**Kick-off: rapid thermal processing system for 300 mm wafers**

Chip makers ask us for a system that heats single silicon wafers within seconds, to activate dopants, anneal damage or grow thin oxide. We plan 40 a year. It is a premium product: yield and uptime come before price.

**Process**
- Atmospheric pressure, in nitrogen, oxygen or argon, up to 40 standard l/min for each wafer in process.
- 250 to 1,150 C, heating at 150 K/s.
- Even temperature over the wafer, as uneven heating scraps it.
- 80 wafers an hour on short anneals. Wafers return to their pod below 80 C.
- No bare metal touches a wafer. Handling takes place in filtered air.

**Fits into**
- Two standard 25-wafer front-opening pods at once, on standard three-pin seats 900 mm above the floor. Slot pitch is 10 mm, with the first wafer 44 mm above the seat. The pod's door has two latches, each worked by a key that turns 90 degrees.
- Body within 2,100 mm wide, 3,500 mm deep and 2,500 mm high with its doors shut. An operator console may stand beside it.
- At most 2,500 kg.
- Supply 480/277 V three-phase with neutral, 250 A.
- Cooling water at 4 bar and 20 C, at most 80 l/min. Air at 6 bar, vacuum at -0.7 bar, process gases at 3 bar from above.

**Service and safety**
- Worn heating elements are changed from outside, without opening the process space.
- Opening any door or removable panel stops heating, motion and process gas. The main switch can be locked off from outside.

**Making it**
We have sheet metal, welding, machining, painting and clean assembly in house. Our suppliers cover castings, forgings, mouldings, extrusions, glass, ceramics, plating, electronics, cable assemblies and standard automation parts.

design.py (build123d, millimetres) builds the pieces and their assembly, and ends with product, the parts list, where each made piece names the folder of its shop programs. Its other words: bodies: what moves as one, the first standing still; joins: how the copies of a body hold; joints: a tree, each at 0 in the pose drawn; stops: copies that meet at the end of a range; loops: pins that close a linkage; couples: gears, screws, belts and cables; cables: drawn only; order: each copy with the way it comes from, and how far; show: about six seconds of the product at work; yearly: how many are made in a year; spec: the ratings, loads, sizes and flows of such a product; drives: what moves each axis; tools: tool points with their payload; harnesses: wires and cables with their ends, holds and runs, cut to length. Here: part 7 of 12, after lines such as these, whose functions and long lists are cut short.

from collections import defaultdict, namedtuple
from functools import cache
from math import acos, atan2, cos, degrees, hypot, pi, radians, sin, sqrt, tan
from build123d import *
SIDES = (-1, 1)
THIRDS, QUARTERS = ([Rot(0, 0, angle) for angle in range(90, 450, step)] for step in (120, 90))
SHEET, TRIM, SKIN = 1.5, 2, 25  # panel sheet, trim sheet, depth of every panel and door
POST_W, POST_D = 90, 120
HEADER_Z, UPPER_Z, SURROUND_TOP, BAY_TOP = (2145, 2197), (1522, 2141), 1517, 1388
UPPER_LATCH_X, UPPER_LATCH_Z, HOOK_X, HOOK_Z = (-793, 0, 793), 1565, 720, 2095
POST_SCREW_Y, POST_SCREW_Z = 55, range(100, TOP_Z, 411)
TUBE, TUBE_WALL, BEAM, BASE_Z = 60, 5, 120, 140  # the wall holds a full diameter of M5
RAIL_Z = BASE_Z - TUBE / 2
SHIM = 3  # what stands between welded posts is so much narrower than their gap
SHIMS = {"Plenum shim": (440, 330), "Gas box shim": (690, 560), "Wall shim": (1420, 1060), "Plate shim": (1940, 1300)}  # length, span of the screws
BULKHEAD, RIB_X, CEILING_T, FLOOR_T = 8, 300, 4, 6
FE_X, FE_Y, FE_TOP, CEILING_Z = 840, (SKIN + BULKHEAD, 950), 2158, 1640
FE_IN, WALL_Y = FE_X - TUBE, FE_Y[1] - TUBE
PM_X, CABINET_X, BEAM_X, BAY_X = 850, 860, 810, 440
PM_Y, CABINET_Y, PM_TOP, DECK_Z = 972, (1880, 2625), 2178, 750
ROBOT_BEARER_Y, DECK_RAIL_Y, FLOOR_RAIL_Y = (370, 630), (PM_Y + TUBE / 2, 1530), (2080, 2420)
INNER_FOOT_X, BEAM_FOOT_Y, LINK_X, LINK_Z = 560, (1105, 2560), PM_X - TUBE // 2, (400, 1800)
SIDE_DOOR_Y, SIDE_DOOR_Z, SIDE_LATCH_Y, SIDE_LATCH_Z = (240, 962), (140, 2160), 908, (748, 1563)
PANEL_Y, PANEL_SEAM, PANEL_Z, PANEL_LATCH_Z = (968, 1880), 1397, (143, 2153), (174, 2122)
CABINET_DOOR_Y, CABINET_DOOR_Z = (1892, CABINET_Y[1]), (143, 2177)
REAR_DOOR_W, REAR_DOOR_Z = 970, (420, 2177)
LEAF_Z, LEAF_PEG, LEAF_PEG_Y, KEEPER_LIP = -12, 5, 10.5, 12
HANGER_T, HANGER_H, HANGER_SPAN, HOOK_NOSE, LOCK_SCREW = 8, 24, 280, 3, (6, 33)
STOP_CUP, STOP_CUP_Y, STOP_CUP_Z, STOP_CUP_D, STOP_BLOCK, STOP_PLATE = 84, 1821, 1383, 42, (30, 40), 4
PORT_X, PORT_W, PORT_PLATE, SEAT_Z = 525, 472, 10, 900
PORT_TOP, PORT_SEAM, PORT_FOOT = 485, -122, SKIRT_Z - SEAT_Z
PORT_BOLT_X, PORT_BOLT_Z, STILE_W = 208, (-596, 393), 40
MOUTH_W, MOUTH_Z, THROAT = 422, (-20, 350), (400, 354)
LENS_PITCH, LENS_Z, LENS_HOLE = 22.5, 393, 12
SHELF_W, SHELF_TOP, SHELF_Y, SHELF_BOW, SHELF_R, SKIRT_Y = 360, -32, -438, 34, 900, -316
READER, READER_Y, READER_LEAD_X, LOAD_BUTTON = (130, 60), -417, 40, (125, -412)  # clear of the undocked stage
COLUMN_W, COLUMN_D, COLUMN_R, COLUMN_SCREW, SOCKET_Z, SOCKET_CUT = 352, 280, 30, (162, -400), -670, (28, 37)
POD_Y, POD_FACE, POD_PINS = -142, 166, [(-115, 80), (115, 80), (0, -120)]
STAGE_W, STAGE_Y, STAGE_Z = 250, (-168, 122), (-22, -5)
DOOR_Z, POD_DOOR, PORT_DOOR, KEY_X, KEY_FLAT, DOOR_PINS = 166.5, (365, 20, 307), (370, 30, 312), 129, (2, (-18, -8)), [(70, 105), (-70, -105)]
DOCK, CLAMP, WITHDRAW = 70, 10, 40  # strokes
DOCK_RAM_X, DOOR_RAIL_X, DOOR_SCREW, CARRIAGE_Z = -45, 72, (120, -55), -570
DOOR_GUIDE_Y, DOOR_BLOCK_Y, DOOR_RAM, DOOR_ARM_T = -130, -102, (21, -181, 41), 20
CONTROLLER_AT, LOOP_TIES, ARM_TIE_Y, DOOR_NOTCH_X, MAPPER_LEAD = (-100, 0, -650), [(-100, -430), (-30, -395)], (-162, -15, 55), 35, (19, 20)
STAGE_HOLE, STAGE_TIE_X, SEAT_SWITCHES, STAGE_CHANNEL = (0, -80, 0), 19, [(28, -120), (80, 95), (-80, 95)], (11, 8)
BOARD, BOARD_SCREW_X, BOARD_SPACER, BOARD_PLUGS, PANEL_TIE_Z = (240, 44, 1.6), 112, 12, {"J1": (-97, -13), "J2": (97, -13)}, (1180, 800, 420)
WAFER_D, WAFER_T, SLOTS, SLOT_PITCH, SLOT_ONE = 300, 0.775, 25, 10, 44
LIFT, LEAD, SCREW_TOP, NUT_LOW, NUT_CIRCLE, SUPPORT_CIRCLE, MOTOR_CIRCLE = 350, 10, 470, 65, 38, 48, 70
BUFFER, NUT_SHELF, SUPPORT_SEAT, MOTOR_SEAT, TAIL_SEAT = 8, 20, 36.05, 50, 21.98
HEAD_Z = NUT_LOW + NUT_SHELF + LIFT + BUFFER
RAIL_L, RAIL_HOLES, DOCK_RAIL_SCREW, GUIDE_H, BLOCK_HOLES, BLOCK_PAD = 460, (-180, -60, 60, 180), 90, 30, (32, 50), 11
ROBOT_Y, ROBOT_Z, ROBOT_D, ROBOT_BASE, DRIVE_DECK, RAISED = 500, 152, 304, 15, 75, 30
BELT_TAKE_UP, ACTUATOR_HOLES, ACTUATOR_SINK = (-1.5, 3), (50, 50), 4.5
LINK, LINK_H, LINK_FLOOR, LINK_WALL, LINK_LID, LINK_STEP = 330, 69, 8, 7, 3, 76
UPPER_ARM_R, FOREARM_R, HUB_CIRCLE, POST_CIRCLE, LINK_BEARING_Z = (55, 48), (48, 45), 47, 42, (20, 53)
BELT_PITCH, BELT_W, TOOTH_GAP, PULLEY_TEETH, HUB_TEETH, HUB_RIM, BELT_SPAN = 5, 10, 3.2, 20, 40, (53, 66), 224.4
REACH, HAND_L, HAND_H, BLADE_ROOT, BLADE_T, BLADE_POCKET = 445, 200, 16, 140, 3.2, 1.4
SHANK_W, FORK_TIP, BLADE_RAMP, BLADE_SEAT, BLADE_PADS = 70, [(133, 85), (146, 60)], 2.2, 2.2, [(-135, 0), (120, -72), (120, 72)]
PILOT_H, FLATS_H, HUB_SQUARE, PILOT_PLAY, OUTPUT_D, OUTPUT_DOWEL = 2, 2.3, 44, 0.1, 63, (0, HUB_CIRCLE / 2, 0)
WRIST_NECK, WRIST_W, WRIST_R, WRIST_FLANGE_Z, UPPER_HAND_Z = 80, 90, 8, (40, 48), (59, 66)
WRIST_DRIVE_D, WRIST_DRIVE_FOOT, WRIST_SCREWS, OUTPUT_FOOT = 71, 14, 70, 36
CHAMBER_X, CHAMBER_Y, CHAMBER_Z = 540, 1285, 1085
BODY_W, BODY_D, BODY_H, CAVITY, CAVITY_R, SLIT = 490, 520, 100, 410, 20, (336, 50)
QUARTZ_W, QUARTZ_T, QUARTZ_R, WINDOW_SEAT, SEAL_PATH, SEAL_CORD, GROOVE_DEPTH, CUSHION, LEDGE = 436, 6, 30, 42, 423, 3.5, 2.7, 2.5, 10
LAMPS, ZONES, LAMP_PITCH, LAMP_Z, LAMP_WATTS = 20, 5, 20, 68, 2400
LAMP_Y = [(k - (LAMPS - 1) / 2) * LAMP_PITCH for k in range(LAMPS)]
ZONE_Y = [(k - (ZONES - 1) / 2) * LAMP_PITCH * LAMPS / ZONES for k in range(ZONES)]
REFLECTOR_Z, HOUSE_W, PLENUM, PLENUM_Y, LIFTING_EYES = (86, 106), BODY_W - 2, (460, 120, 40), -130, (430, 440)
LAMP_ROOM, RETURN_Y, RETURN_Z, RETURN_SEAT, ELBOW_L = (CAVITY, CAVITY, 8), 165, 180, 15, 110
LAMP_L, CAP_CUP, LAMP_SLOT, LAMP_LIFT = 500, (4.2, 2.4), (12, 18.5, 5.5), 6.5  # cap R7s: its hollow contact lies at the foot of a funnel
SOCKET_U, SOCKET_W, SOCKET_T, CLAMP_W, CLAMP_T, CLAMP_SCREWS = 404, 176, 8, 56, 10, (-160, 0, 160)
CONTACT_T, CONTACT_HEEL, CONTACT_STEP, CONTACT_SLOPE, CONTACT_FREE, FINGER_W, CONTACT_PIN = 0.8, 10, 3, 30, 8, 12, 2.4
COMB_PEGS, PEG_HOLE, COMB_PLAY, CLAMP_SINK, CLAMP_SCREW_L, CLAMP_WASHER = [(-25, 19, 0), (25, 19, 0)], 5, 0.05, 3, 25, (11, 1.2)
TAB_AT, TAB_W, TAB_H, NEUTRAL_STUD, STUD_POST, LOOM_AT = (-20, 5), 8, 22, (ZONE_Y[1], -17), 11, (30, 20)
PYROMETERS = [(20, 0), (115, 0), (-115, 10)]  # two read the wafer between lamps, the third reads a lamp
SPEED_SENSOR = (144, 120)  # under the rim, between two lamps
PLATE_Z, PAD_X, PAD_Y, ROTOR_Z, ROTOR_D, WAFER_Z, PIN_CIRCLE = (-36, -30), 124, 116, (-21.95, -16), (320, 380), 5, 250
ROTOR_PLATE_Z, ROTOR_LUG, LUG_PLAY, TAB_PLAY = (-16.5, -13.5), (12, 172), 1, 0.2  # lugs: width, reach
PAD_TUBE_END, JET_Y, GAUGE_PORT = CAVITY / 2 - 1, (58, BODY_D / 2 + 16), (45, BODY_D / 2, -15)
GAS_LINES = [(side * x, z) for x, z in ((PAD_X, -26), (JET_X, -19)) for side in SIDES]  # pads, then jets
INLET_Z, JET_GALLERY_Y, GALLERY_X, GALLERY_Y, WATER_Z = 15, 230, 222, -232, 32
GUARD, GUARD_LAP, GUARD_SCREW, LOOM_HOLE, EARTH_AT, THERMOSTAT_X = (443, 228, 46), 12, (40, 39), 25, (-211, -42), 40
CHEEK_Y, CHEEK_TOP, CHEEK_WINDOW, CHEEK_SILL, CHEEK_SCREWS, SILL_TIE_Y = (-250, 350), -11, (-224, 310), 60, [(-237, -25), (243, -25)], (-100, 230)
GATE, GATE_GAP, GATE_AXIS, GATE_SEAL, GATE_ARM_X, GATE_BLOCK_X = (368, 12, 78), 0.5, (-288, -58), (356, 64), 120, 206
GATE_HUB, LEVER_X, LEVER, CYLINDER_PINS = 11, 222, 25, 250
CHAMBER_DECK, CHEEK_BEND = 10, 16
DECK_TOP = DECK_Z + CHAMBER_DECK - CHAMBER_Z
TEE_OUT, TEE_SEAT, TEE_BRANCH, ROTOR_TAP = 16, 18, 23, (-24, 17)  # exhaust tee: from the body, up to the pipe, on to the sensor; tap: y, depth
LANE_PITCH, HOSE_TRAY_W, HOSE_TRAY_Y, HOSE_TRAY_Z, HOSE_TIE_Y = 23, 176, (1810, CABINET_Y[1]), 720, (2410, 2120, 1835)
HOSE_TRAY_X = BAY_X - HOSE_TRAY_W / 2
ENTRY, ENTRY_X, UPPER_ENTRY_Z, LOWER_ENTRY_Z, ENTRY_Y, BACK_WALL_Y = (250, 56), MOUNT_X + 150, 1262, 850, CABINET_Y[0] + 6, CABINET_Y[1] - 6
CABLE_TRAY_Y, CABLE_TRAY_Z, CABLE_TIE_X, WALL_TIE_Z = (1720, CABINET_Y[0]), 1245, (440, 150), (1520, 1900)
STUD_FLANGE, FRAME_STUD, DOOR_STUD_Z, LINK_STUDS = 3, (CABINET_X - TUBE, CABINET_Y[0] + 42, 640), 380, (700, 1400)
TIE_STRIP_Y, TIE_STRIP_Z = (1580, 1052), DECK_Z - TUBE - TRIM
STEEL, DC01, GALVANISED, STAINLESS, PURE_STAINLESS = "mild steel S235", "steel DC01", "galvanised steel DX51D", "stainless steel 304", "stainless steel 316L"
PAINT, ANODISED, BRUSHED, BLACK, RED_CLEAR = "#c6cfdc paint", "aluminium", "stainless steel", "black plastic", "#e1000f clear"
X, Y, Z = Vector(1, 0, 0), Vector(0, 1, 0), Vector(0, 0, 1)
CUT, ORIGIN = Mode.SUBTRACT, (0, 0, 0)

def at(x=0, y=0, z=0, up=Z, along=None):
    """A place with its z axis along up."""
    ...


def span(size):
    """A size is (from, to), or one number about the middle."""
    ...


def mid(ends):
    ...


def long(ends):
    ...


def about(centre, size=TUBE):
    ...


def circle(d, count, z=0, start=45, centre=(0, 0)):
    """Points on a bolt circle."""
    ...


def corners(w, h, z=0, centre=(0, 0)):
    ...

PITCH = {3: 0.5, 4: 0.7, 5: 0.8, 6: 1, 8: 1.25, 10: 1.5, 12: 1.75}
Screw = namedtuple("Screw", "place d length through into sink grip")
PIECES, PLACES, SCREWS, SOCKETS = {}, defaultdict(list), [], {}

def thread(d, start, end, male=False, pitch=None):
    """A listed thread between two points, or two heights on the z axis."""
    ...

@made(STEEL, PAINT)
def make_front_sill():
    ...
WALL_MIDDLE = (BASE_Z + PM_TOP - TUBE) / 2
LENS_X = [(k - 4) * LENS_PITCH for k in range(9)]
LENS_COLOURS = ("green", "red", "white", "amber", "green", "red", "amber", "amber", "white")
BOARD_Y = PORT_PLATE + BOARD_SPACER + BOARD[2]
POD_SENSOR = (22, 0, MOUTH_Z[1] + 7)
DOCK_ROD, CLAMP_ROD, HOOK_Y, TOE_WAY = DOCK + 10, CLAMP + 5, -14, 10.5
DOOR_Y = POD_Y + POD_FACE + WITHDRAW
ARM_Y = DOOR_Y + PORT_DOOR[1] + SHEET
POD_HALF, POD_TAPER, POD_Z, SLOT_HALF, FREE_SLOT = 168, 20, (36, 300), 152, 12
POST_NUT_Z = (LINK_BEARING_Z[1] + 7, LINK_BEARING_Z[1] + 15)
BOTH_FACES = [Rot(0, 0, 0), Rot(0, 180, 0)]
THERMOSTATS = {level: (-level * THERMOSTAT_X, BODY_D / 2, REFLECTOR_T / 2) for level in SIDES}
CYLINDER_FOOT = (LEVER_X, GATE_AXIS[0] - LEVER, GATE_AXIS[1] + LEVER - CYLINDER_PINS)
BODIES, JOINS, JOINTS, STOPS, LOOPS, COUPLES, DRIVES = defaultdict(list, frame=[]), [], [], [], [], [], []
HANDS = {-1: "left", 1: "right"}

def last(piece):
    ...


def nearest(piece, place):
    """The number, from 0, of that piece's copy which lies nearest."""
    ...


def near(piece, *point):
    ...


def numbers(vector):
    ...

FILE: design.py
class Unit:
    """A sub-assembly. Places and ways are given in its own coordinates; a way's length is the travel, and several ways are a path."""

    def __init__(self, name, place=Location(), body="frame"):
        self.name, self.place, self.body, self.steps = name, place, body, []

    def point(self, *point):
        return numbers((self.place * Pos(*point)).position)

    def way(self, vector):
        return numbers((self.place * Pos(vector)).position - self.place.position)

    def step(self, copies, way, **words):
        if isinstance(way, list):
            words["path"] = [self.way(move) for move in way]
        elif self.steps and not words.keys() & {"path", "in_place"}:
            words |= {"from": self.way(way.normalized()), "travel": round(way.length)}
        self.steps.append({"put": list(copies), **words})

    def add(self, piece, places, body=None, **joins):
        """Copies of a piece, each joined to the nearest copy of the pieces named: weld="Bulkhead"."""
        copies = []
        for place in places if isinstance(places, list) else [places]:
            place = self.place * (place if isinstance(place, Location) else Pos(*place))
            PLACES[piece].append(place)
            copies.append(last(piece))
            JOINS.extend([last(piece), f"{other}-{nearest(other, place) + 1}", kind] for kind, other in joins.items())
        BODIES[body or self.body] += copies
        return copies

    def fit(self, piece, places=ORIGIN, way=Z * 100, body=None, words=None, **joins):
        copies = self.add(piece, places, body, **joins)
        self.step(copies, way, **(words or {}))
        return copies

    def also(self, piece, places=ORIGIN, body=None, **joins):
        """Goes in with the step before, as the further parts of a bought unit do."""
        self.steps[-1]["put"] += self.add(piece, places, body, **joins)

    def take(self, unit, way, **words):
        self.steps.append({"group": unit.name, "steps": unit.steps})
        self.step(["@" + unit.name], way, **words)

    def screws(self, d, length, points, up, through, into, sink=0, grip=0, head="Cap", body=None, on=Location(), room=2, singly=False, piece=None, **words):
        """Screws whose heads bear at the points. sink: depth of the counterbore; grip: where the thread of a bought part begins; room: run-up before the hole; piece: a special screw."""
        piece, through = piece or f"{head} screw M{d}x{length}", through if isinstance(through, tuple) else (through,)
        PIECES.setdefault(piece, {"bought": f"{'ISO4762' if head == 'Cap' else 'ISO7380'} M{d}x{length}", "material": STAINLESS, "finish": BRUSHED})
        places = [on * at(*point, up=up) for point in points]
        for handful in places if singly else [places]:
            self.fit(piece, handful, Plane(places[0]).z_dir * (length + sink + room), body, words)
        for place in (self.place * place for place in places):
            SCREWS.append(Screw(place, d, length, through, into, sink, grip))
            if grip:
                seat = PLACES[into][nearest(into, place)].inverse() * place
                listed = thread(d, *((seat * Pos(0, 0, -depth)).position for depth in (grip, length + 2 * PITCH[d])))
                if listed not in PIECES[into].setdefault("threads", []):
                    PIECES[into]["threads"].append(listed)

    def joint(self, name, kind, on, point, axis, ends=None, **words):
        """The body that it moves has the joint's name."""
        JOINTS.append({"name": name, "type": kind, "on": on, "moves": name, "at": self.point(*point), "axis": self.way(axis), **({"range": list(ends)} if ends else {}), **words})


def stop(joint, value, *pieces):
    STOPS.append({"joint": joint, "at": value, "between": [last(piece) for piece in pieces]})


def drive(joint, case, output, rated, peak, speed, brake=False):
    DRIVES.append({"joint": joint, "by": [last(case), last(output)], "rated": rated, "peak": peak, "speed": speed, "brake": brake})


def weldment(name, members):
    """Tubes, each given by the room that it takes (x, y, z), welded to those that it butts on."""
    unit, fitted = Unit(name), []
    for piece, *room, way in members:
        room = [span(size) for size in room]
        up = (X, Y, Z)[max(range(3), key=lambda k: long(room[k]))]
        [copy] = unit.fit(piece, at(*map(mid, room), up=up), way * 150)
        for other, theirs in fitted:
            shared = sorted(min(a[1], b[1]) - max(a[0], b[0]) for a, b in zip(room, theirs))
            if shared[0] == 0 and shared[1] > 0:
                JOINS.append([copy, other, "weld"])
        fitted.append((copy, room))
    return unit


def stand_on_feet(unit, points):
    unit.fit("Levelling foot", [(x, y, 0) for x, y in points], -Z * 60)


def screw_between_posts(u, piece, packing, post, middle, gap, t, head="Cap", way_in=(), shim_from=Z):
    """A pan's flange toward +x lies on its post, the other on a shim; way_in: how the screws reach their run-up."""
    frame = Unit(piece, middle)
    for end, through, grip in ((1, (piece,), t), (-1, (piece, packing), t + SHIM)):
        if end < 0:
            u.fit(packing, middle * at(-gap / 2, 0, 0, X), Vector(frame.way(shim_from * 60)))
        words = {"path": [frame.way(move) for move in (-X * end * 20, *way_in)]} if way_in else {}
        length = min(size for size in (8, 10, 12, 16) if size >= grip + TUBE_WALL)
        u.screws(5, length, [(end * (gap / 2 - grip), k * SHIMS[packing][1] / 2, 0) for k in SIDES], -X * end, through, post, head=head, on=middle, **words)


def side_place(side, x, y, z):
    """On a side of the machine: z outward, x rearward."""
    return at(side * x, y, z, X * side)


def keeper_place(latch):
    return latch * Pos(0, 0, -SKIN)


FRONT_FEET = [(side * INNER_FOOT_X, y) for side in SIDES for y in (FE_Y[0] + TUBE / 2, FE_Y[1] - TUBE / 2)]
BEAM_FEET = [(side * BEAM_X, y) for side in SIDES for y in BEAM_FOOT_Y]
STOP_PLACES = {side: side_place(side, PM_X + SKIN - STOP_CUP_D, STOP_CUP_Y, STOP_CUP_Z) for side in SIDES}
FRONT = at(up=-Y)  # x right, y up, z toward the viewer
UPPER_PLACE = FRONT * Pos(0, mid(UPPER_Z))
UPPER_LATCHES = [Pos(x, UPPER_LATCH_Z - mid(UPPER_Z)) for x in UPPER_LATCH_X]
UPPER_HOOKS = [Pos(side * HOOK_X, HOOK_Z - mid(UPPER_Z)) * Rot(0, 0, -90) for side in SIDES]

Door = namedtuple("Door", "place latches hinge_post latch_post swing", defaults=[180])
SIDE_SWING = {-1: 155, 1: 90}  # to the trim post; to the console
DOORS = {"Rear door": Door(at(-BAY_X - TUBE / 2, CABINET_Y[1] + SKIN, mid(REAR_DOOR_Z), Y), [(REAR_DOOR_W - TUBE / 2, 0)], "Bay post", "Bay post")}
Panel = namedtuple("Panel", "piece place latches")
PANELS = {}
for side, hand in HANDS.items():
    DOORS[f"{hand.title()} side door"] = Door(side_place(side, FE_X + SKIN, SIDE_DOOR_Y[0], mid(SIDE_DOOR_Z)), [(SIDE_LATCH_Y - SIDE_DOOR_Y[0], side * (z - mid(SIDE_DOOR_Z))) for z in SIDE_LATCH_Z], "Door post", "Wall post", SIDE_SWING[side])
    DOORS[f"{hand.title()} cabinet door"] = Door(side_place(side, CABINET_X + SKIN, CABINET_DOOR_Y[0], mid(CABINET_DOOR_Z)), [(long(CABINET_DOOR_Y) - TUBE / 2, 0)], "Cabinet post", "Cabinet post")
    for k, (piece, ends) in enumerate(((f"{hand.title()} process panel", (PANEL_SEAM, PANEL_Y[1])), ("Front process panel", (PANEL_Y[0], PANEL_SEAM)))):
        latches = [Pos(0, z - mid(PANEL_Z)) for z in PANEL_LATCH_Z[::side]]  # the lower one first
        PANELS[f"{hand} panel {k + 1}"] = Panel(piece, side_place(side, PM_X + SKIN, mid(ends), mid(PANEL_Z)), latches)


def upright(door):
    """1 if the door's y points up, else -1."""
    return round(Plane(door.place).y_dir.Z)


def latch_places(door):
    """When shut, the cams point down."""
    return [Pos(*point) * Rot(0, 0, -90 * upright(door)) for point in door.latches]


def weld_door_keepers(unit, *posts):
    for door in (door for door in DOORS.values() if door.latch_post in posts):
        unit.fit("Keeper", [keeper_place(door.place * latch) for latch in latch_places(door)], Plane(door.place).z_dir * 30, weld=door.latch_post)


def front_frame():
    across, front, rear, tall = 2 * FE_IN, about(FE_Y[0] + TUBE / 2), (WALL_Y, FE_Y[1]), (BASE_Z, FE_TOP)
    flanks, levels = [about(side * (FE_X - TUBE / 2)) for side in SIDES], [about(z - TUBE / 2) for z in (CEILING_Z, FE_TOP)]
    u = weldment("front frame", [
        ("Front sill", flanks[0], FE_Y, about(RAIL_Z), Z),
        *[("Front cross rail", across, y, about(RAIL_Z), Z) for y in (front, *map(about, ROBOT_BEARER_Y), rear)],
        ("Front sill", flanks[1], FE_Y, about(RAIL_Z), X),
        *[("Corner post", x, (FE_Y[0], FE_Y[0] + BEAM), tall, Z) for x in flanks],
        *[("Door post", x, (FE_Y[0] + BEAM, FE_Y[0] + 2 * BEAM), tall, Z) for x in flanks],
        *[("Wall post", x, rear, tall, Z) for x in flanks],
        *[("Front cross rail", across, y, z, way) for z in levels for y, way in ((front, -Y), (rear, Y))],
        *[("Front side rail", x, (FE_Y[0] + 2 * BEAM, WALL_Y), z, X * side) for z in levels for x, side in zip(flanks, SIDES)]])
    u.fit("Bulkhead", at(0, SKIN, 0, -Y), -Y * 100)
    JOINS.extend(["Bulkhead-1", copy, "weld"] for copy in ("Corner post-1", "Corner post-2", "Front cross rail-1"))
    u.fit("Bulkhead rib", [(side * RIB_X, mid(front), (BASE_Z + CEILING_Z - TUBE) / 2) for side in SIDES], Y * 100, weld="Bulkhead")
    u.fit("Robot plate", (0, ROBOT_Y, BASE_Z))
    JOINS.extend(["Robot plate-1", f"Front cross rail-{k}", "weld"] for k in (2, 3))
    u.fit("Foot pad", [(x, y, BASE_Z - TUBE) for x, y in FRONT_FEET], -Z * 30, weld="Front cross rail")
    u.fit("Frame link", [at(side * LINK_X, FE_Y[1], z, Y) for side in SIDES for z in LINK_Z], Y * 30, weld="Wall post")
    for side in SIDES:
        u.fit("Post channel", side_place(side, FE_X, POST_SCREW_Y, mid((POST_SCREW_Z[0], POST_SCREW_Z[-1]))), X * side * 30, weld="Corner post")
        u.fit("Side filler", side_place(side, FE_X + SKIN, POST_D, mid(SIDE_DOOR_Z)), X * side * 30, weld="Door post")
    u.fit("Keeper", [keeper_place(UPPER_PLACE * hook * Pos(-KEEPER_LIP, 0)) for hook in UPPER_HOOKS], -Y * 30, weld="Bulkhead")
    weld_door_keepers(u, "Wall post")
    JOINS.append([*u.fit("Earth stud", at(LINK_STUDS[0], FE_Y[1], CEILING_Z - TUBE / 2, Y), Y * 30), near("Front cross rail", 0, FE_Y[1], CEILING_Z), "weld"])
    stand_on_feet(u, FRONT_FEET)
    return u


def process_frame():
    front, tall, top, base = (PM_Y, PM_Y + TUBE), (BASE_Z, PM_TOP), (PM_TOP - TUBE, PM_TOP), about(RAIL_Z)
    ends = [(CABINET_Y[0], CABINET_Y[0] + TUBE), (CABINET_Y[1] - TUBE, CABINET_Y[1])]
    bay, cabinet = (front[1], CABINET_Y[0]), (ends[0][1], ends[1][0])
    flank = lambda side, outside: (side * (outside - TUBE), side * outside)
    u = weldment("process frame", [
        ("Base beam", about(-BEAM_X, BEAM), (PM_Y, CABINET_Y[1]), base, Z),
        *[("Base cross rail", 2 * BEAM_X - BEAM, y, base, Z) for y in (front, *ends, *map(about, FLOOR_RAIL_Y))],
        ("Base beam", about(BEAM_X, BEAM), (PM_Y, CABINET_Y[1]), base, X),
        *[("Process post", flank(side, PM_X), front, tall, Z) for side in SIDES],
        *[("Cabinet post", flank(side, CABINET_X), y, tall, Z) for side in SIDES for y in ends],
        *[("Bay post", flank(side, BAY_X + TUBE), y, (BASE_Z, top[0]), Z) for side in SIDES for y in ends],
        *[("Process side rail", flank(side, PM_X), bay, (z - TUBE, z), X * side) for side in SIDES for z in (BASE_Z + TUBE, DECK_Z)],
        *[("Process top beam", flank(side, PM_X), bay, (PM_TOP - BEAM, PM_TOP), Z) for side in SIDES],
        *[("Process cross rail", 2 * (PM_X - TUBE), about(y), (DECK_Z - TUBE, DECK_Z), Z) for y in DECK_RAIL_Y],
        ("Process cross rail", 2 * (PM_X - TUBE), front, top, Z),
        *[("Cabinet cross rail", 2 * (CABINET_X - TUBE), y, top, Z) for y in ends],
        *[("Cabinet side rail", flank(side, x), cabinet, top, Z) for side in SIDES for x in (BAY_X + TUBE, CABINET_X)]])
    for piece, sides, y, way in (("Cabinet front wall", SIDES, ENTRY_Y, -Y), ("Cabinet wall", [-1], BACK_WALL_Y, Y), ("Isolator wall", [1], BACK_WALL_Y, Y)):
        walls = [at(side * ENTRY_X, y, WALL_MIDDLE, way) for side in sides]
        for copy, place in zip(u.fit(piece, walls, Y * 100, weld="Cabinet post"), walls):
            JOINS.append([copy, f"Bay post-{nearest('Bay post', place) + 1}", "weld"])
    u.fit("Service floor", (0, mid(CABINET_Y), BASE_Z), X * 1800)
    JOINS.extend(["Service floor-1", f"Base beam-{k}", "weld"] for k in (1, 2))
    u.fit("Foot pad", [(x, y, BASE_Z - TUBE) for x, y in BEAM_FEET], -Z * 30, weld="Base beam")
    for tray, posts in zip(u.fit("Hose tray", [(side * HOSE_TRAY_X, 0, HOSE_TRAY_Z) for side in SIDES]) + u.fit("Cable tray", (0, 0, CABLE_TRAY_Z), -Y * 50), ((1, 2), (3, 4), (1, 3))):
        JOINS.extend([tray, f"Bay post-{k}", "weld"] for k in posts)
    u.fit("Tie strip", [(0, y, TIE_STRIP_Z) for y in TIE_STRIP_Y], -Z * 30, weld="Process cross rail")
    weld_door_keepers(u, "Cabinet post", "Bay post")
    u.fit("Stop bracket", list(STOP_PLACES.values()), -Y * 30, weld="Cabinet post")
    u.fit("Earth stud", at(*FRAME_STUD, -X), [-X * 30, Y * 150, X * 400], weld="Cabinet post")
    u.fit("Earth stud", at(PM_X - TUBE, PM_Y + TUBE / 2, LINK_STUDS[1], -X), -X * 30, weld="Process post")
    for panel in PANELS.values():
        out = Plane(panel.place).z_dir
        hangers = [at(out.X * PM_X, panel.place.position.Y + end * HANGER_SPAN / 2, PANEL_Z[1] - SHEET, out.cross(Z), out) for end in SIDES]
        u.fit("Panel hanger", hangers, out * 30, weld="Process top beam")
    for y, way in ((PM_Y, -Y), (CABINET_Y[1], Y)):
        u.fit("Beam plug", [at(side * BEAM_X, y, RAIL_Z, way) for side in SIDES], way * 30, press="Base beam")
    for piece, z in (("Upper cable entry", UPPER_ENTRY_Z), ("Lower cable entry", LOWER_ENTRY_Z)):
        for side in SIDES:
            u.fit(piece, at(side * ENTRY_X, ENTRY_Y + SHEET, z, Y, X * side), [Y * 150, X * side * 400], snap="Cabinet front wall")
    stand_on_feet(u, BEAM_FEET)
    return u


REFLECTORS, LAMP_FRAMES = {-1: "Lower reflector", 1: "Upper reflector"}, {-1: "Lower lamp frame", 1: "Lamp frame"}


def fit_lamp_house(u, side, level):
    """Seal, window, lamp frame, reflector and plenum go onto the body: above (level 1), or the same turned over.
    For service the lamps are drawn out, and reflector (13 kg) and frame (7 kg) come off one after the other."""
    face, out, mirror_plate = BOTH_FACES[level < 0], Z * level, REFLECTORS[level]
    u.fit("Window seal", face * Pos(0, 0, WINDOW_SEAT - GROOVE_DEPTH + SEAL_CORD / 2), out * 30, press="Chamber body")
    u.fit("Quartz window", face * Pos(0, 0, WINDOW_SEAT), out * 30)
    u.fit("Window cushion", face * Pos(0, 0, WINDOW_SEAT + QUARTZ_T), out * 30)
    u.fit(LAMP_FRAMES[level], at(0, 0, level * LAMP_Z, along=X * side), out * 60)
    cooled = Unit(f"{u.name} {mirror_plate.lower()}", u.place * face)
    cooled.fit(mirror_plate, (0, 0, REFLECTOR_Z[0]))
    cooled.fit("Waterway lid", (0, 0, REFLECTOR_Z[1]), Z * 20, stir=mirror_plate)
    cooled.fit("Return elbow", at(0, RETURN_Y, 0, along=-X * side * level), Z * 30, weld=mirror_plate)
    u.take(cooled, out * 60)
    u.screws(8, 70, [(x, end * 247, REFLECTOR_Z[1]) for x in (-195, 0, 195) for end in SIDES], Z, (mirror_plate, LAMP_FRAMES[level]), "Chamber body", on=face)
    hood = Unit(cooled.name + " plenum", cooled.place * Pos(0, PLENUM_Y, REFLECTOR_Z[1] + PLENUM[2]))
    hood.fit("Air plenum")
    hood.fit("Plenum spigot", weld="Air plenum")
    u.take(hood, out * 60)
    u.screws(4, 10, [(0, PLENUM_Y + end * (PLENUM[1] / 2 + 9), REFLECTOR_Z[1] + SHEET) for end in SIDES], Z, "Air plenum", mirror_plate, on=face)
    u.fit("Thermostat", face * Pos(0, 0, REFLECTOR_Z[0]) * at(*THERMOSTATS[level], Y), Y * 20)


def fit_lamps(u, side):
    """Each side has the five zones of one bank and the neutral of the other. The lamps go in last, from outboard, as at a change."""
    zones, neutrals = {}, {}
    for end in SIDES:
        wall, out = at(end * BODY_W / 2, 0, 0, X * end), X * end
        u.fit("Socket box", wall * Rot(180, 0, 0), out * 60)
        u.screws(5, 12, [(*EARTH_AT, TRIM)], Z, "Socket box", "Chamber body", on=wall)  # earth
        u.fit("Loom bush", wall * at(GUARD[0] / 2, *LOOM_AT[::-1], X), Y * 20, snap="Socket box")
        u.fit("Socket bar", wall, out * 60)
        rail, neutral = (Unit(f"{u.name} {name} {HANDS[end]}", u.place * wall * Pos(0, 0, SOCKET_T)) for name in ("contacts", "neutral"))
        rail.fit("Contact clamp")
        zones[end] = rail.fit("Zone contact", [(y, 0, 0) for y in ZONE_Y], -Z * 30)
        [neutrals[end]] = neutral.fit("Neutral contact", Rot(0, 0, 180))
        neutral.fit("Terminal stud", (*NEUTRAL_STUD, CONTACT_T), Z * 20, weld="Neutral contact", glue="Contact clamp")  # socket cement keeps the spanner's torque off the strip
        rail.take(neutral, -Z * 30)
        u.take(rail, out * 60)
        u.screws(5, CLAMP_SCREW_L, [(y, 0, SOCKET_T + CLAMP_T - CLAMP_SINK) for y in CLAMP_SCREWS], Z, ("Contact clamp", "Socket bar", "Socket box"), "Chamber body", on=wall, piece="Clamp screw")
    for level in SIDES:
        past_contact = {"at": u.point(-side * LAMP_L / 2, 0, level * LAMP_Z), "axis": [0, -side * level, 0], "angle": round(degrees(LAMP_LIFT / LAMP_L), 2)}
        lamps = u.fit("Halogen lamp", [at(0, y, level * LAMP_Z, X) for y in LAMP_Y], [X * side * LAMP_L + Z * level * LAMP_LIFT, X * side * 50], words={"turn": past_contact})
        for k, lamp in enumerate(lamps):  # each is gripped between two sprung fingers
            JOINS.extend([lamp, comb, "clamp"] for comb in (zones[level][k * ZONES // LAMPS], neutrals[-level]))


def chamber(side):
    hand = HANDS[side]
    u = Unit(f"{hand} chamber", Pos(side * CHAMBER_X, CHAMBER_Y, CHAMBER_Z))
    rotor, gate, barrel, piston = (f"{hand} {name}" for name in ("rotor", "gate", "gate cylinder", "gate piston"))
    u.fit("Chamber body")
    u.fit("Gallery plug", [at(BODY_W / 2, y, z, X) for y, z in ((JET_GALLERY_Y, INLET_Z), (GALLERY_Y, WATER_Z), (GALLERY_Y, -WATER_Z))], X * 20, press="Chamber body")
    for piece, end in (("Relief valve", side), (f"{hand.title()} exhaust connector", -side)):
        u.fit(piece, at(end * BODY_W / 2, GALLERY_Y, 0, X * end, Z), X * end * 20)
    u.fit("Oxygen sensor", at(-side * (BODY_W / 2 + TEE_OUT), GALLERY_Y - TEE_BRANCH, 0, -Y, -X), -Y * 30)
    fit_lamp_house(u, side, -1)
    # Quartzware: pads, tubes and shields are fused to the fixed plate, which is then annealed and lapped
    plate = Unit(f"{hand} bearing plate", u.place)
    plate.fit("Bearing plate", (0, 0, PLATE_Z[1]))
    pads = plate.fit("Gas pad", corners(2 * PAD_X, 2 * PAD_Y, PLATE_Z[1]), weld="Bearing plate")
    tubes = plate.fit("Pad tube", [(x, 0, z) for x, z in GAS_LINES[:2]], Y * 400)
    JOINS.extend([tubes[k // 2], pad, "weld"] for k, pad in enumerate(pads))
    shields = plate.fit("Shield segment", [Pos(0, 0, PLATE_Z[1]) * turn for turn in THIRDS], weld="Bearing plate")
    plate.fit("Rotor pivot", (0, 0, PLATE_Z[1]), rests="Bearing plate")
    u.take(plate, Z * 120)
    u.fit("Gas feedthrough", [at(x, BODY_D / 2, z, Y) for x, z in GAS_LINES[:2]], Y * 80)
    u.fit("Gas inlet", at(0, BODY_D / 2, INLET_Z, Y), Y * 20)
    for k, (x, z) in enumerate(GAS_LINES[2:], 1):
        jet = Unit(f"{hand} jet {k}", u.place)
        jet.fit("Jet coupling", at(x, BODY_D / 2, z, Y))
        jet.fit("Jet nozzle", at(x, JET_Y[1], z, Y), -Y * 30, press="Jet coupling")  # the O-rings grip it
        u.take(jet, Y * 210)
    u.fit("Pressure gauge", at(*GAUGE_PORT, Y), Y * 30)
    u.fit("Rotor ring", (0, 0, ROTOR_Z[0]), body=rotor)
    carrier = Unit(f"{hand} wafer carrier", u.place, rotor)
    carrier.fit("Rotor plate", (0, 0, ROTOR_PLATE_Z[1]), rests="Rotor ring")
    pins = carrier.fit("Wafer pin", circle(PIN_CIRCLE, 3, ROTOR_PLATE_Z[1], 90), weld="Rotor plate")
    u.take(carrier, Z * 100)
    u.fit("Guard ring", (0, 0, WAFER_Z))
    JOINS.extend([last("Guard ring"), shield, "rests"] for shield in shields)
    if side < 0:
        u.fit("Wafer", (0, 0, WAFER_Z), body=rotor)
        JOINS.extend([last("Wafer"), pin, "rests"] for pin in pins)
    u.joint(rotor, "hinge", "frame", (0, 0, ROTOR_Z[1]), -Z, lifts_off=True)  # it floats on the pads' gas, centred by the pivot
    # No motor: the jet's whole thrust on its arm of 184 is 0.044 N m (0.053 at the peak), of which less than half is rated; the other jet brakes
    drive(rotor, "Jet nozzle", "Rotor ring", 0.02, 0.025, 600)
    fit_lamp_house(u, side, 1)
    fit_lamps(u, side)
    under = BOTH_FACES[1] * Pos(0, 0, REFLECTOR_Z[1])
    u.fit("Pyrometer", [under * Pos(x, y) for x, y in PYROMETERS], -Z * 30)
    u.fit("Speed sensor", at(*SPEED_SENSOR, -REFLECTOR_Z[1], -Z), -Z * 30)
    deck = Unit(f"{hand} chamber deck", u.place)
    deck.fit("Chamber deck", (0, 0, DECK_TOP))
    deck.fit("Cylinder clevis", CYLINDER_FOOT, Z * 50, weld="Chamber deck")
    u.take(deck, -Z * 300)
    for end in SIDES:
        u.screws(6, 20, [(end * (BODY_W / 2 + CHAMBER_DECK), y, z) for y, z in CHEEK_SCREWS], X * end, "Chamber deck", "Chamber body")
    # Gate: a flap on a shaft under the slit, worked by a cylinder through a lever
    front, (y, z) = -BODY_D / 2, GATE_AXIS
    u.fit("Gate seal", at(0, front + 0.7, 0, -Y), -Y * 20, press="Chamber body")
    flap = Unit(f"{hand} gate flap", u.place, gate)
    flap.fit("Gate shaft", (0, y, z))
    for end in SIDES:
        flap.fit("Gate arm", (end * GATE_ARM_X, y, z), X * end * 150)
        flap.fit("Cross pin", at(end * GATE_ARM_X, y - 10, z, Y), -Y * 30, press="Gate arm")
        pillow = Unit(f"{hand} gate bearing {HANDS[end]}", u.place)
        pillow.fit("Gate bearing block", (end * GATE_BLOCK_X, y, z))
        pillow.fit("Gate bush", at(end * GATE_BLOCK_X, y, z, X), X * 30, press="Gate bearing block")
        flap.take(pillow, X * end * 50)
    flap.fit("Gate lever", (LEVER_X, y, z), X * 30)
    flap.fit("Cross pin", at(LEVER_X, y - 10, z, Y), Y * 30, press="Gate lever")
    JOINS.extend([f"Cross pin-{len(PLACES['Cross pin']) - k}", last("Gate shaft"), "press"] for k in range(3))
    flap.fit("Gate", (0, front - GATE_GAP, 0), Y * 30)
    flap.fit("Gate shield", (0, y, z), -Y * 30)
    flap.screws(5, 35, [(end * GATE_ARM_X, y - GATE_HUB - SHEET, k * 15) for end in SIDES for k in SIDES], -Y, ("Gate shield", "Gate arm"), "Gate")
    u.take(flap, -Y * 50)
    u.screws(5, 50, [(end * GATE_BLOCK_X, y - 14, z + k) for end in SIDES for k in (16, 31)], -Y, "Gate bearing block", "Chamber body")
    x, y, z = CYLINDER_FOOT
    u.fit("Gate cylinder", CYLINDER_FOOT, -Y * 80, barrel)
    u.also("Gate cylinder rod", CYLINDER_FOOT, piston)
    u.fit("Cylinder pin", at(x - 11, y, z, X), X * 30, press="Cylinder clevis")
    u.fit("Cylinder pin", at(x - 11, y, z + CYLINDER_PINS, X), X * 30, piston, press="Gate cylinder rod")
    u.joint(gate, "hinge", "frame", (0, *GATE_AXIS), X, (0, 90))
    u.joint(barrel, "hinge", "frame", CYLINDER_FOOT, X)
    u.joint(piston, "slide", barrel, (x, y, z + 130), Z)
    LOOPS.append({"between": [piston, gate], "at": u.point(x, y, z + CYLINDER_PINS), "axis": [1, 0, 0]})
    drive(gate, "Gate cylinder", "Gate cylinder rod", 10, 12, 120)  # 415 to 480 N on a lever of 25
    return u


def lift_guide(u, block_place, lift, holder, raised=0):
    """Rail and block; the block is pushed between two screws while these go in."""
    middle = LIFT / 2 - raised
    u.fit("Lift rail", block_place * Pos(0, middle), -Y * 50)
    u.also("Lift block", block_place, lift)
    u.screws(5, 16, [(0, middle + y, 9) for y in RAIL_HOLES], Z, "Lift rail", holder, sink=8.5, on=block_place, aside={last("Lift block"): [0, 0, middle + mid(RAIL_HOLES)]})


def lift_screw(u, seat, spindle, holder):
    """Support, ball screw and lower buffer on their seat."""
    u.fit("Screw support", seat, Z * 30)
    u.also("Support inner ring", seat, spindle)
    u.screws(4, 20, circle(SUPPORT_CIRCLE, 4, 10), Z, "Screw support", holder, sink=5, on=seat)
    u.fit("Lift buffer", seat * Pos(0, 0, 15), Z * 30, glue="Screw support")
    u.fit("Ball screw", seat, Z * 80, spindle, press="Support inner ring")  # the support's lock nut also draws it against its shoulder


def lift_axis(u, name, spindle, seat, ends):
    u.joint(name, "slide", "frame", seat.position, Z, ends)
    u.joint(spindle, "hinge", "frame", seat.position, Z)
    COUPLES.append({"follows": spindle, "drive": name, "ratio": -360 / LEAD, "between": [last("Ball screw"), last("Ball nut")], "unit": True})
    STOPS.append({"joint": name, "at": ends[0], "between": [last("Ball nut"), f"Lift buffer-{len(PLACES['Lift buffer']) - 1}"]})


def tail_bearing(u, seat, spindle, holder):
    place = seat * Pos(0, 0, SCREW_TOP - 7)
    u.fit("Tail bearing outer", place, Z * 20, press=holder)
    u.also("Tail bearing inner", place, spindle, press="Ball screw")

def load_port(side):
    hand = HANDS[side]
    u = Unit(f"{hand} load port", Pos(side * PORT_X, 0, SEAT_Z))
    dock, clamp, lift, spindle, door = (f"{hand} {name}" for name in ("dock", "pod clamp", "door lift", "door screw", "port door"))
    stile_x = (PORT_W - STILE_W) / 2
    u.fit("Port lower plate", (0, 0, CARRIAGE_Z))
    u.fit("Port stile", [Pos(end * stile_x, (PORT_PLATE + SKIN) / 2) * Rot(0, 0, 90 - 90 * end) for end in SIDES], Y * 30)
    u.screws(3, 16, [(end * 223, 0, PORT_SEAM - 61) for end in SIDES], -Y, "Port lower plate", "Port stile", head="Button")
    # Door lift
    seat, guide = Pos(*DOOR_SCREW, CARRIAGE_Z - NUT_SHELF / 2 - NUT_LOW), at(DOOR_RAIL_X, 0, CARRIAGE_Z, -Y)
    lift_guide(u, guide, lift, "Port lower plate")
    gear = Unit(f"{hand} door drive", u.place)
    gear.fit("Motor bracket", seat)
    lift_screw(gear, seat, spindle, "Motor bracket")  # pressed on an anvil that reaches up through the motor's seat
    gear.also("Ball nut", seat * Pos(0, 0, NUT_LOW), lift)
    gear.fit("Shaft coupling", seat * Pos(0, 0, -63), -Z * 80, spindle, clamp="Ball screw")
    gear.fit("Lift motor", seat * Pos(0, 0, -80), -Z * 50)
    gear.also("Lift motor shaft", seat * Pos(0, 0, -80), spindle)
    JOINS.append([last("Shaft coupling"), last("Lift motor shaft"), "clamp"])
    gear.screws(5, 16, circle(MOTOR_CIRCLE, 4, -88), -Z, "Lift motor", "Motor bracket", on=seat)
    gear.fit("Door carriage", (DOOR_RAIL_X, -GUIDE_H, CARRIAGE_Z), Z * 450, lift)
    gear.screws(5, 20, circle(NUT_CIRCLE, 4, NUT_LOW - 10), -Z, "Ball nut", "Door carriage", body=lift, on=seat, singly=True)
    u.take(gear, -Y * 60)
    u.screws(6, 20, [(k * 20, PORT_PLATE - DOOR_SCREW[1], -40 + k * 25) for k in SIDES], Y, "Port lower plate", "Motor bracket", on=seat)
    u.screws(5, 16, corners(*BLOCK_HOLES, GUIDE_H + BLOCK_PAD), Z, "Door carriage", "Lift block", grip=BLOCK_PAD, body=lift, on=guide)
    u.fit("Lift buffer", seat * Pos(0, 0, HEAD_Z - BUFFER), Z * 60)
    u.fit("Tail bracket", seat * Pos(0, 0, HEAD_Z), Z * 100, glue="Lift buffer")
    u.screws(6, 20, [(k * 11, PORT_PLATE - DOOR_SCREW[1], HEAD_Z + 13) for k in SIDES], Y, "Port lower plate", "Tail bracket", on=seat)
    tail_bearing(u, seat, spindle, "Tail bracket")
    lift_axis(u, lift, spindle, seat, (0, LIFT))
    stop(lift, LIFT, "Door carriage", "Lift buffer")
    drive(lift, "Lift motor", "Lift motor shaft", 360, 700, 200, True)
    # Door withdrawal
    rail, runner = (at(DOOR_ARM_T / 2 + GUIDE_H, y, CARRIAGE_Z, -X, Z) for y in (DOOR_GUIDE_Y, DOOR_BLOCK_Y))
    u.fit("Door rail", rail, -X * 60, lift)
    u.also("Door block", runner, door)
    u.screws(5, 16, [(0, end * DOCK_RAIL_SCREW, 9) for end in SIDES], Z, "Door rail", "Door carriage", sink=8.5, body=lift, on=rail)
    pusher = Pos(0, 0, CARRIAGE_Z) * at(*DOOR_RAM, along=-X)
    u.fit("Door slide cylinder", pusher, [Y * 15, Z * 60], door)
    u.also("Door slide rod", pusher, lift)
    u.fit("Door arm", (0, 0, CARRIAGE_Z), Y * 200, door)
    u.screws(5, 16, corners(*BLOCK_HOLES, GUIDE_H + BLOCK_PAD), Z, "Door arm", "Door block", sink=DOOR_ARM_T - BLOCK_PAD, grip=BLOCK_PAD, body=door, on=runner)
    u.screws(4, 30, [(DOOR_RAM[0] + DOOR_ARM_T / 2 - 4, -33 + k * 25, -k * 13) for k in SIDES], X, "Door arm", "Door slide cylinder", sink=4, grip=DOOR_ARM_T - 4, body=door, on=pusher)
    u.joint(door, "slide", lift, runner.position, Y, (-WITHDRAW, 0), after={lift: LIFT})
    for end in (-WITHDRAW, 0):
        stop(door, end, "Door slide cylinder", "Door slide rod")
    drive(door, "Door slide rod", "Door slide cylinder", 90, 120, 80)
    hang(u, "Port controller", at(*CONTROLLER_AT, -Y), (4, 12), "Port lower plate", -Y * 100)
    # Upper plate
    u.fit("Port upper plate", way=-Y * 30)
    u.screws(3, 16, [(end * 223, 0, PORT_SEAM + 61) for end in SIDES], -Y, "Port upper plate", "Port stile", head="Button")
    mouth = at(0, 0, mid(MOUTH_Z), -Y)
    u.fit("Port frame", mouth, Y * 50)
    u.screws(4, 10, corners(MOUTH_W + 15, 250, -SKIN - 4), -Z, "Port frame", "Port stile", head="Button", on=mouth)
    for colour in LENS_COLOURS[:4]:
        u.fit(f"{colour.title()} lens", [at(x, 0, LENS_Z, -Y) for x, its in zip(LENS_X, LENS_COLOURS) if its == colour], -Y * 20, snap="Port upper plate")
    u.fit("Pod sensor", at(*POD_SENSOR, up=-Y), -Y * 30)
    u.fit("Board spacer", [at(end * BOARD_SCREW_X, PORT_PLATE, LENS_Z, Y) for end in SIDES], Y * 20)
    u.fit("Indicator board", at(0, BOARD_Y, LENS_Z, -Y), Y * 30)
    u.screws(3, 6, [(end * BOARD_SCREW_X, BOARD_Y, LENS_Z) for end in SIDES], Y, "Indicator board", "Board spacer", grip=BOARD[2], head="Button")
    # Port door with keys, pins and cups; the pod's door hangs on it
    leaf = Unit(f"{hand} door leaf", u.place * Pos(0, DOOR_Y, DOOR_Z - LIFT), door)
    leaf.fit("Port door")
    leaf.fit("Door pin", [at(x, 0, z, -Y) for x, z in DOOR_PINS], -Y * 20, press="Port door")
    leaf.fit("Suction cup", [at(x, 0, z, -Y) for x, z in DOOR_PINS], -Y * 20, glue="Port door")
    for k, end in enumerate(SIDES):
        key, place = f"{hand} latch key {k + 1}", at(end * KEY_X, 8, 0, -Y)
        leaf.fit("Key actuator", place, Y * 40)
        leaf.also("Key actuator shaft", place, key)
        leaf.screws(3, 20, [(end * KEY_X, 23, j * 18) for j in SIDES], Y, "Key actuator", "Port door", sink=5)
        leaf.fit("Latch key", at(end * KEY_X, 0, 0, -Y), -Y * 30, key, glue="Key actuator shaft")
        leaf.joint(key, "hinge", door, (end * KEY_X, 12, 0), Y, (0, 90))
        drive(key, "Key actuator", "Key actuator shaft", 0.5, 0.6, 180)
    leaf.fit("Mapping sensor", (0, MAPPER_LEAD[1], PORT_DOOR[2] / 2), Z * 20)
    leaf.screws(3, 20, [(end * 26, MAPPER_LEAD[1], PORT_DOOR[2] / 2 + 14) for end in SIDES], Z, "Mapping sensor", "Port door")
    leaf.fit("Port door cover", at(0, PORT_DOOR[1], 0, Y), Y * 20)
    leaf.screws(4, 10, [(end * 179, 0, SHEET) for end in SIDES], Z, "Port door cover", "Port door", head="Button", on=at(0, PORT_DOOR[1], 0, Y))
    leaf.fit("Pod door", way=-Y * 30, rests="Door pin")  # cups and keys hold it on the pins
    u.take(leaf, Z * 900)
    u.screws(6, 45, [(0, ARM_Y + 30, DOOR_Z - LIFT + k * 65) for k in SIDES], Y, ("Door arm", "Port door cover"), "Port door", body=door)
    # Shelf and docking stage
    floor, cheek = PORT_SEAM + PORT_PLATE, mid((PORT_SEAM, SHELF_TOP))
    u.fit("Shelf cheek", [Pos(end * SHELF_W / 2, 0, cheek) * Rot(0, 90 - 90 * end, 0) for end in SIDES], -Y * 30)
    u.screws(6, 20, [(end * (SHELF_W / 2 - 8), PORT_PLATE, cheek + k * 25) for end in SIDES for k in SIDES], Y, "Port upper plate", "Shelf cheek")
    u.fit("Shelf floor", (0, 0, floor), -Y * 480)
    u.screws(4, 16, corners(SHELF_W - 20, 330, PORT_SEAM + 4.5, (0, -215)), -Z, "Shelf floor", "Shelf cheek", sink=4.5)
    u.fit("Dock rail", (0, POD_Y - DOCK / 2, floor), Z * 100)
    u.also("Dock block", (0, POD_Y, floor), dock)
    u.screws(5, 16, [(0, POD_Y - DOCK / 2 + end * DOCK_RAIL_SCREW, floor + 9) for end in SIDES], Z, "Dock rail", "Shelf floor", sink=8.5)
    saddle = Pos(0, POD_Y, floor + GUIDE_H)
    u.fit("Dock saddle", saddle, Z * 100, dock)
    u.screws(5, 16, corners(*BLOCK_HOLES, BLOCK_PAD), Z, "Dock saddle", "Dock block", grip=BLOCK_PAD, body=dock, on=saddle)
    ram = saddle * Pos(DOCK_RAM_X, -46 - DOCK_ROD, -19)
    u.fit("Dock cylinder", ram, [-Y * 15, Z * 100])
    u.also("Dock cylinder rod", ram, dock)
    u.screws(4, 30, [(k * 13, -48 + k * 40, 11) for k in SIDES], Z, "Dock cylinder", "Shelf floor", on=ram)
    u.joint(dock, "slide", "frame", saddle.position, Y, (-DOCK, 0))
    for end in (-DOCK, 0):
        stop(dock, end, "Dock cylinder rod", "Dock cylinder")
    drive(dock, "Dock cylinder", "Dock cylinder rod", 90, 120, 70)
    u.fit("Shelf top", (0, 0, SHELF_TOP), Z * 30)
    u.screws(4, 16, corners(SHELF_W - 20, 330, SHELF_TOP - 4.5, (0, -215)), Z, "Shelf top", "Shelf cheek", sink=4.5)
    u.fit("Tag reader", (0, READER_Y, SHELF_TOP - 7), Z * 30, glue="Shelf top")
    u.fit("Load button", (*LOAD_BUTTON, SHELF_TOP), Z * 30)
    stage = Unit(f"{hand} stage", u.place * Pos(0, POD_Y), dock)
    stage.fit("Stage plate")
    stage.fit("Pod pin", [(x, y, 0) for x, y in POD_PINS], Z * 30, press="Stage plate")
    stage.fit("Seat switch", [(x, y, STAGE_Z[1]) for x, y in SEAT_SWITCHES], Z * 20)
    hook = Unit(f"{hand} hook", stage.place * Pos(0, HOOK_Y - CLAMP_ROD, STAGE_Z[1] - 5.5), dock)
    hook.fit("Clamp cylinder")
    hook.also("Clamp cylinder rod", body=clamp)
    hook.fit("Pod hook", (0, CLAMP_ROD, 0), Y * 20, clamp)
    stage.take(hook, [-Y * 14, Z * 30])
    stage.screws(3, 12, [(k * 9, HOOK_Y - CLAMP_ROD - 18 + k * 12, STAGE_Z[1] - 4) for k in SIDES], Z, "Clamp cylinder", "Stage plate", sink=5)
    hook.joint(clamp, "slide", dock, ORIGIN, Y, (-CLAMP, 0))
    for end in (-CLAMP, 0):
        stop(clamp, end, "Clamp cylinder rod", "Clamp cylinder")
    drive(clamp, "Clamp cylinder", "Clamp cylinder rod", 35, 47, 50)
    u.fit("Stage skirt", (0, POD_Y, STAGE_Z[0]), Z * 30, dock)
    u.take(stage, Z * 50)
    u.screws(5, 20, corners(90, 80, STAGE_Z[1] - 13, (0, POD_Y)), Z, ("Stage plate", "Stage skirt"), "Dock saddle", sink=13, body=dock)
    u.fit("Shelf nose", (0, SHELF_Y, cheek), -Y * 60)
    for end in SIDES:
        u.screws(3, 8, [(end * (SHELF_W / 2 + SHEET), SHELF_Y + 13, cheek)], X * end, "Shelf nose", "Shelf cheek", head="Button")
    column, (x, z) = Unit(f"{hand} column", u.place), COLUMN_SCREW
    column.fit("Column cover", (0, 0, PORT_FOOT))
    column.fit("Weld boss", [at(end * x, -SKIN, z, Y) for end in SIDES], -Y * 30, weld="Column cover")
    u.take(column, -Y * 300)
    u.screws(5, 20, [(end * x, PORT_PLATE, z) for end in SIDES], Y, ("Port lower plate", "Column cover"), "Weld boss")
    u.fit("Service socket", at(0, -COLUMN_D, SOCKET_Z, -Y), -Y * 40, snap="Column cover")
    return u


def pod(side):
    u = Unit(f"{HANDS[side]} pod", Pos(side * PORT_X, POD_Y, SEAT_Z), f"{HANDS[side]} dock")
    u.fit("Pod shell")
    u.also("Pod base")
    JOINS.extend([last("Pod base"), f"Pod pin-{nearest('Pod pin', u.place * Pos(*point)) + 1}", "rests"] for point in POD_PINS)
    u.also("Pod top flange", (0, 0, POD_Z[1]))
    u.also("Pod card holder", at(0, -POD_FACE, 0, -Y))
    u.also("Pod load", (0, 0, SLOT_ONE))
    return u


def arm_link_unit(place, link, radii, body, joint, ends, bent):
    """A link with the actuator, belt and hub that turn the next one; bent: the angle between the two."""
    u, rotor = Unit(link.lower(), place, body), joint + " pulley"
    motor, tip = Pos(LINK - BELT_SPAN, 0, LINK_FLOOR), Pos(LINK, 0)
    u.fit(link)
    u.fit("Joint actuator", motor)
    u.also("Joint actuator shaft", motor, rotor)
    u.screws(4, 10, corners(*ACTUATOR_HOLES, ACTUATOR_SINK - LINK_FLOOR), -Z, (), "Joint actuator", sink=ACTUATOR_SINK, grip=LINK_FLOOR - ACTUATOR_SINK, on=motor)
    u.fit("Joint post", tip)
    u.screws(4, 12, circle(POST_CIRCLE, 4, 4.5), -Z, link, "Joint post", sink=4.5, on=tip)
    hub = Unit(joint + " hub", place * tip * Rot(0, 0, bent), joint)
    hub.fit("Joint hub")
    for z, way in zip(LINK_BEARING_Z, (-Z, Z)):
        if way == Z:
            hub.fit("Bearing spacer", (0, 0, LINK_BEARING_Z[0] + 7), Z * 60, body, glue="Joint post")
        hub.fit("Joint bearing outer", (0, 0, z), way * 30)
        hub.also("Joint bearing inner", (0, 0, z), body, glue="Joint post")
        JOINS.append([last("Joint bearing outer"), last("Joint hub"), "press"])
    u.take(hub, Z * 80)
    u.fit("Preload nut", tip * Pos(0, 0, POST_NUT_Z[0]), Z * 30, glue="Joint post")  # thread locker
    loop = Unit(joint + " belt with its pulley", place * motor * Pos(0, 0, 51), body)
    loop.fit("Arm belt")
    loop.fit("Belt pulley", ORIGIN, [X * BELT_SPAN, Z * 20], rotor, clamp="Joint actuator shaft")
    u.take(loop, Z * 40)
    u.joint(joint, "hinge", body, (LINK, 0, 40), Z, ends)
    u.joint(rotor, "hinge", body, (LINK - BELT_SPAN, 0, 45), Z)
    COUPLES.append({"follows": rotor, "drive": joint, "between": [last("Belt pulley"), last("Joint hub")], "belt": last("Arm belt")})
    drive(joint, "Joint actuator", "Joint actuator shaft", 6.6, 15, 180)  # 3.5 N m through 2:1
    return u


def fit_blade(hand, piece, z):
    middle = mid((BLADE_ROOT, HAND_L))
    hand.fit("Wafer blade", (REACH, 0, z))
    hand.fit("Blade clamp", (middle, 0, z + BLADE_T))
    hand.screws(4, 16, corners(40, 50, z + BLADE_T + 4, (middle, 0)), Z, ("Blade clamp", "Wafer blade"), piece, head="Button")


def fit_upper_hand(u, wrist):
    """A second wrist axis, in line with the first: one blade takes the hot wafer out of a chamber, and the other puts the cold one in."""
    joint, (low, top) = "upper wrist", UPPER_HAND_Z
    u.fit("Wrist actuator", wrist, Z * 50, "wrist")
    u.also("Wrist output", wrist, joint)
    u.screws(4, 12, corners(WRIST_SCREWS, WRIST_SCREWS, mid(WRIST_FLANGE_Z)), Z, "Wrist actuator", "Wrist plate", sink=long(WRIST_FLANGE_Z) / 2, body="wrist", on=wrist)
    hand = Unit("robot upper hand", u.place * wrist, joint)
    hand.fit("Upper hand", (0, 0, low))
    fit_blade(hand, "Upper hand", top)
    u.take(hand, Z * 50)
    u.screws(4, 10, circle(HUB_CIRCLE, 4, top), Z, "Upper hand", "Wrist output", grip=top - low - PILOT_H, head="Button", body=joint, on=wrist)
    hand.joint(joint, "hinge", "wrist", (0, 0, mid(WRIST_FLANGE_Z)), Z, (-180, 180))
    drive(joint, "Wrist actuator", "Wrist output", 1.8, 3.6, 180)
    return hand.point(REACH, 0, top + BLADE_SEAT)
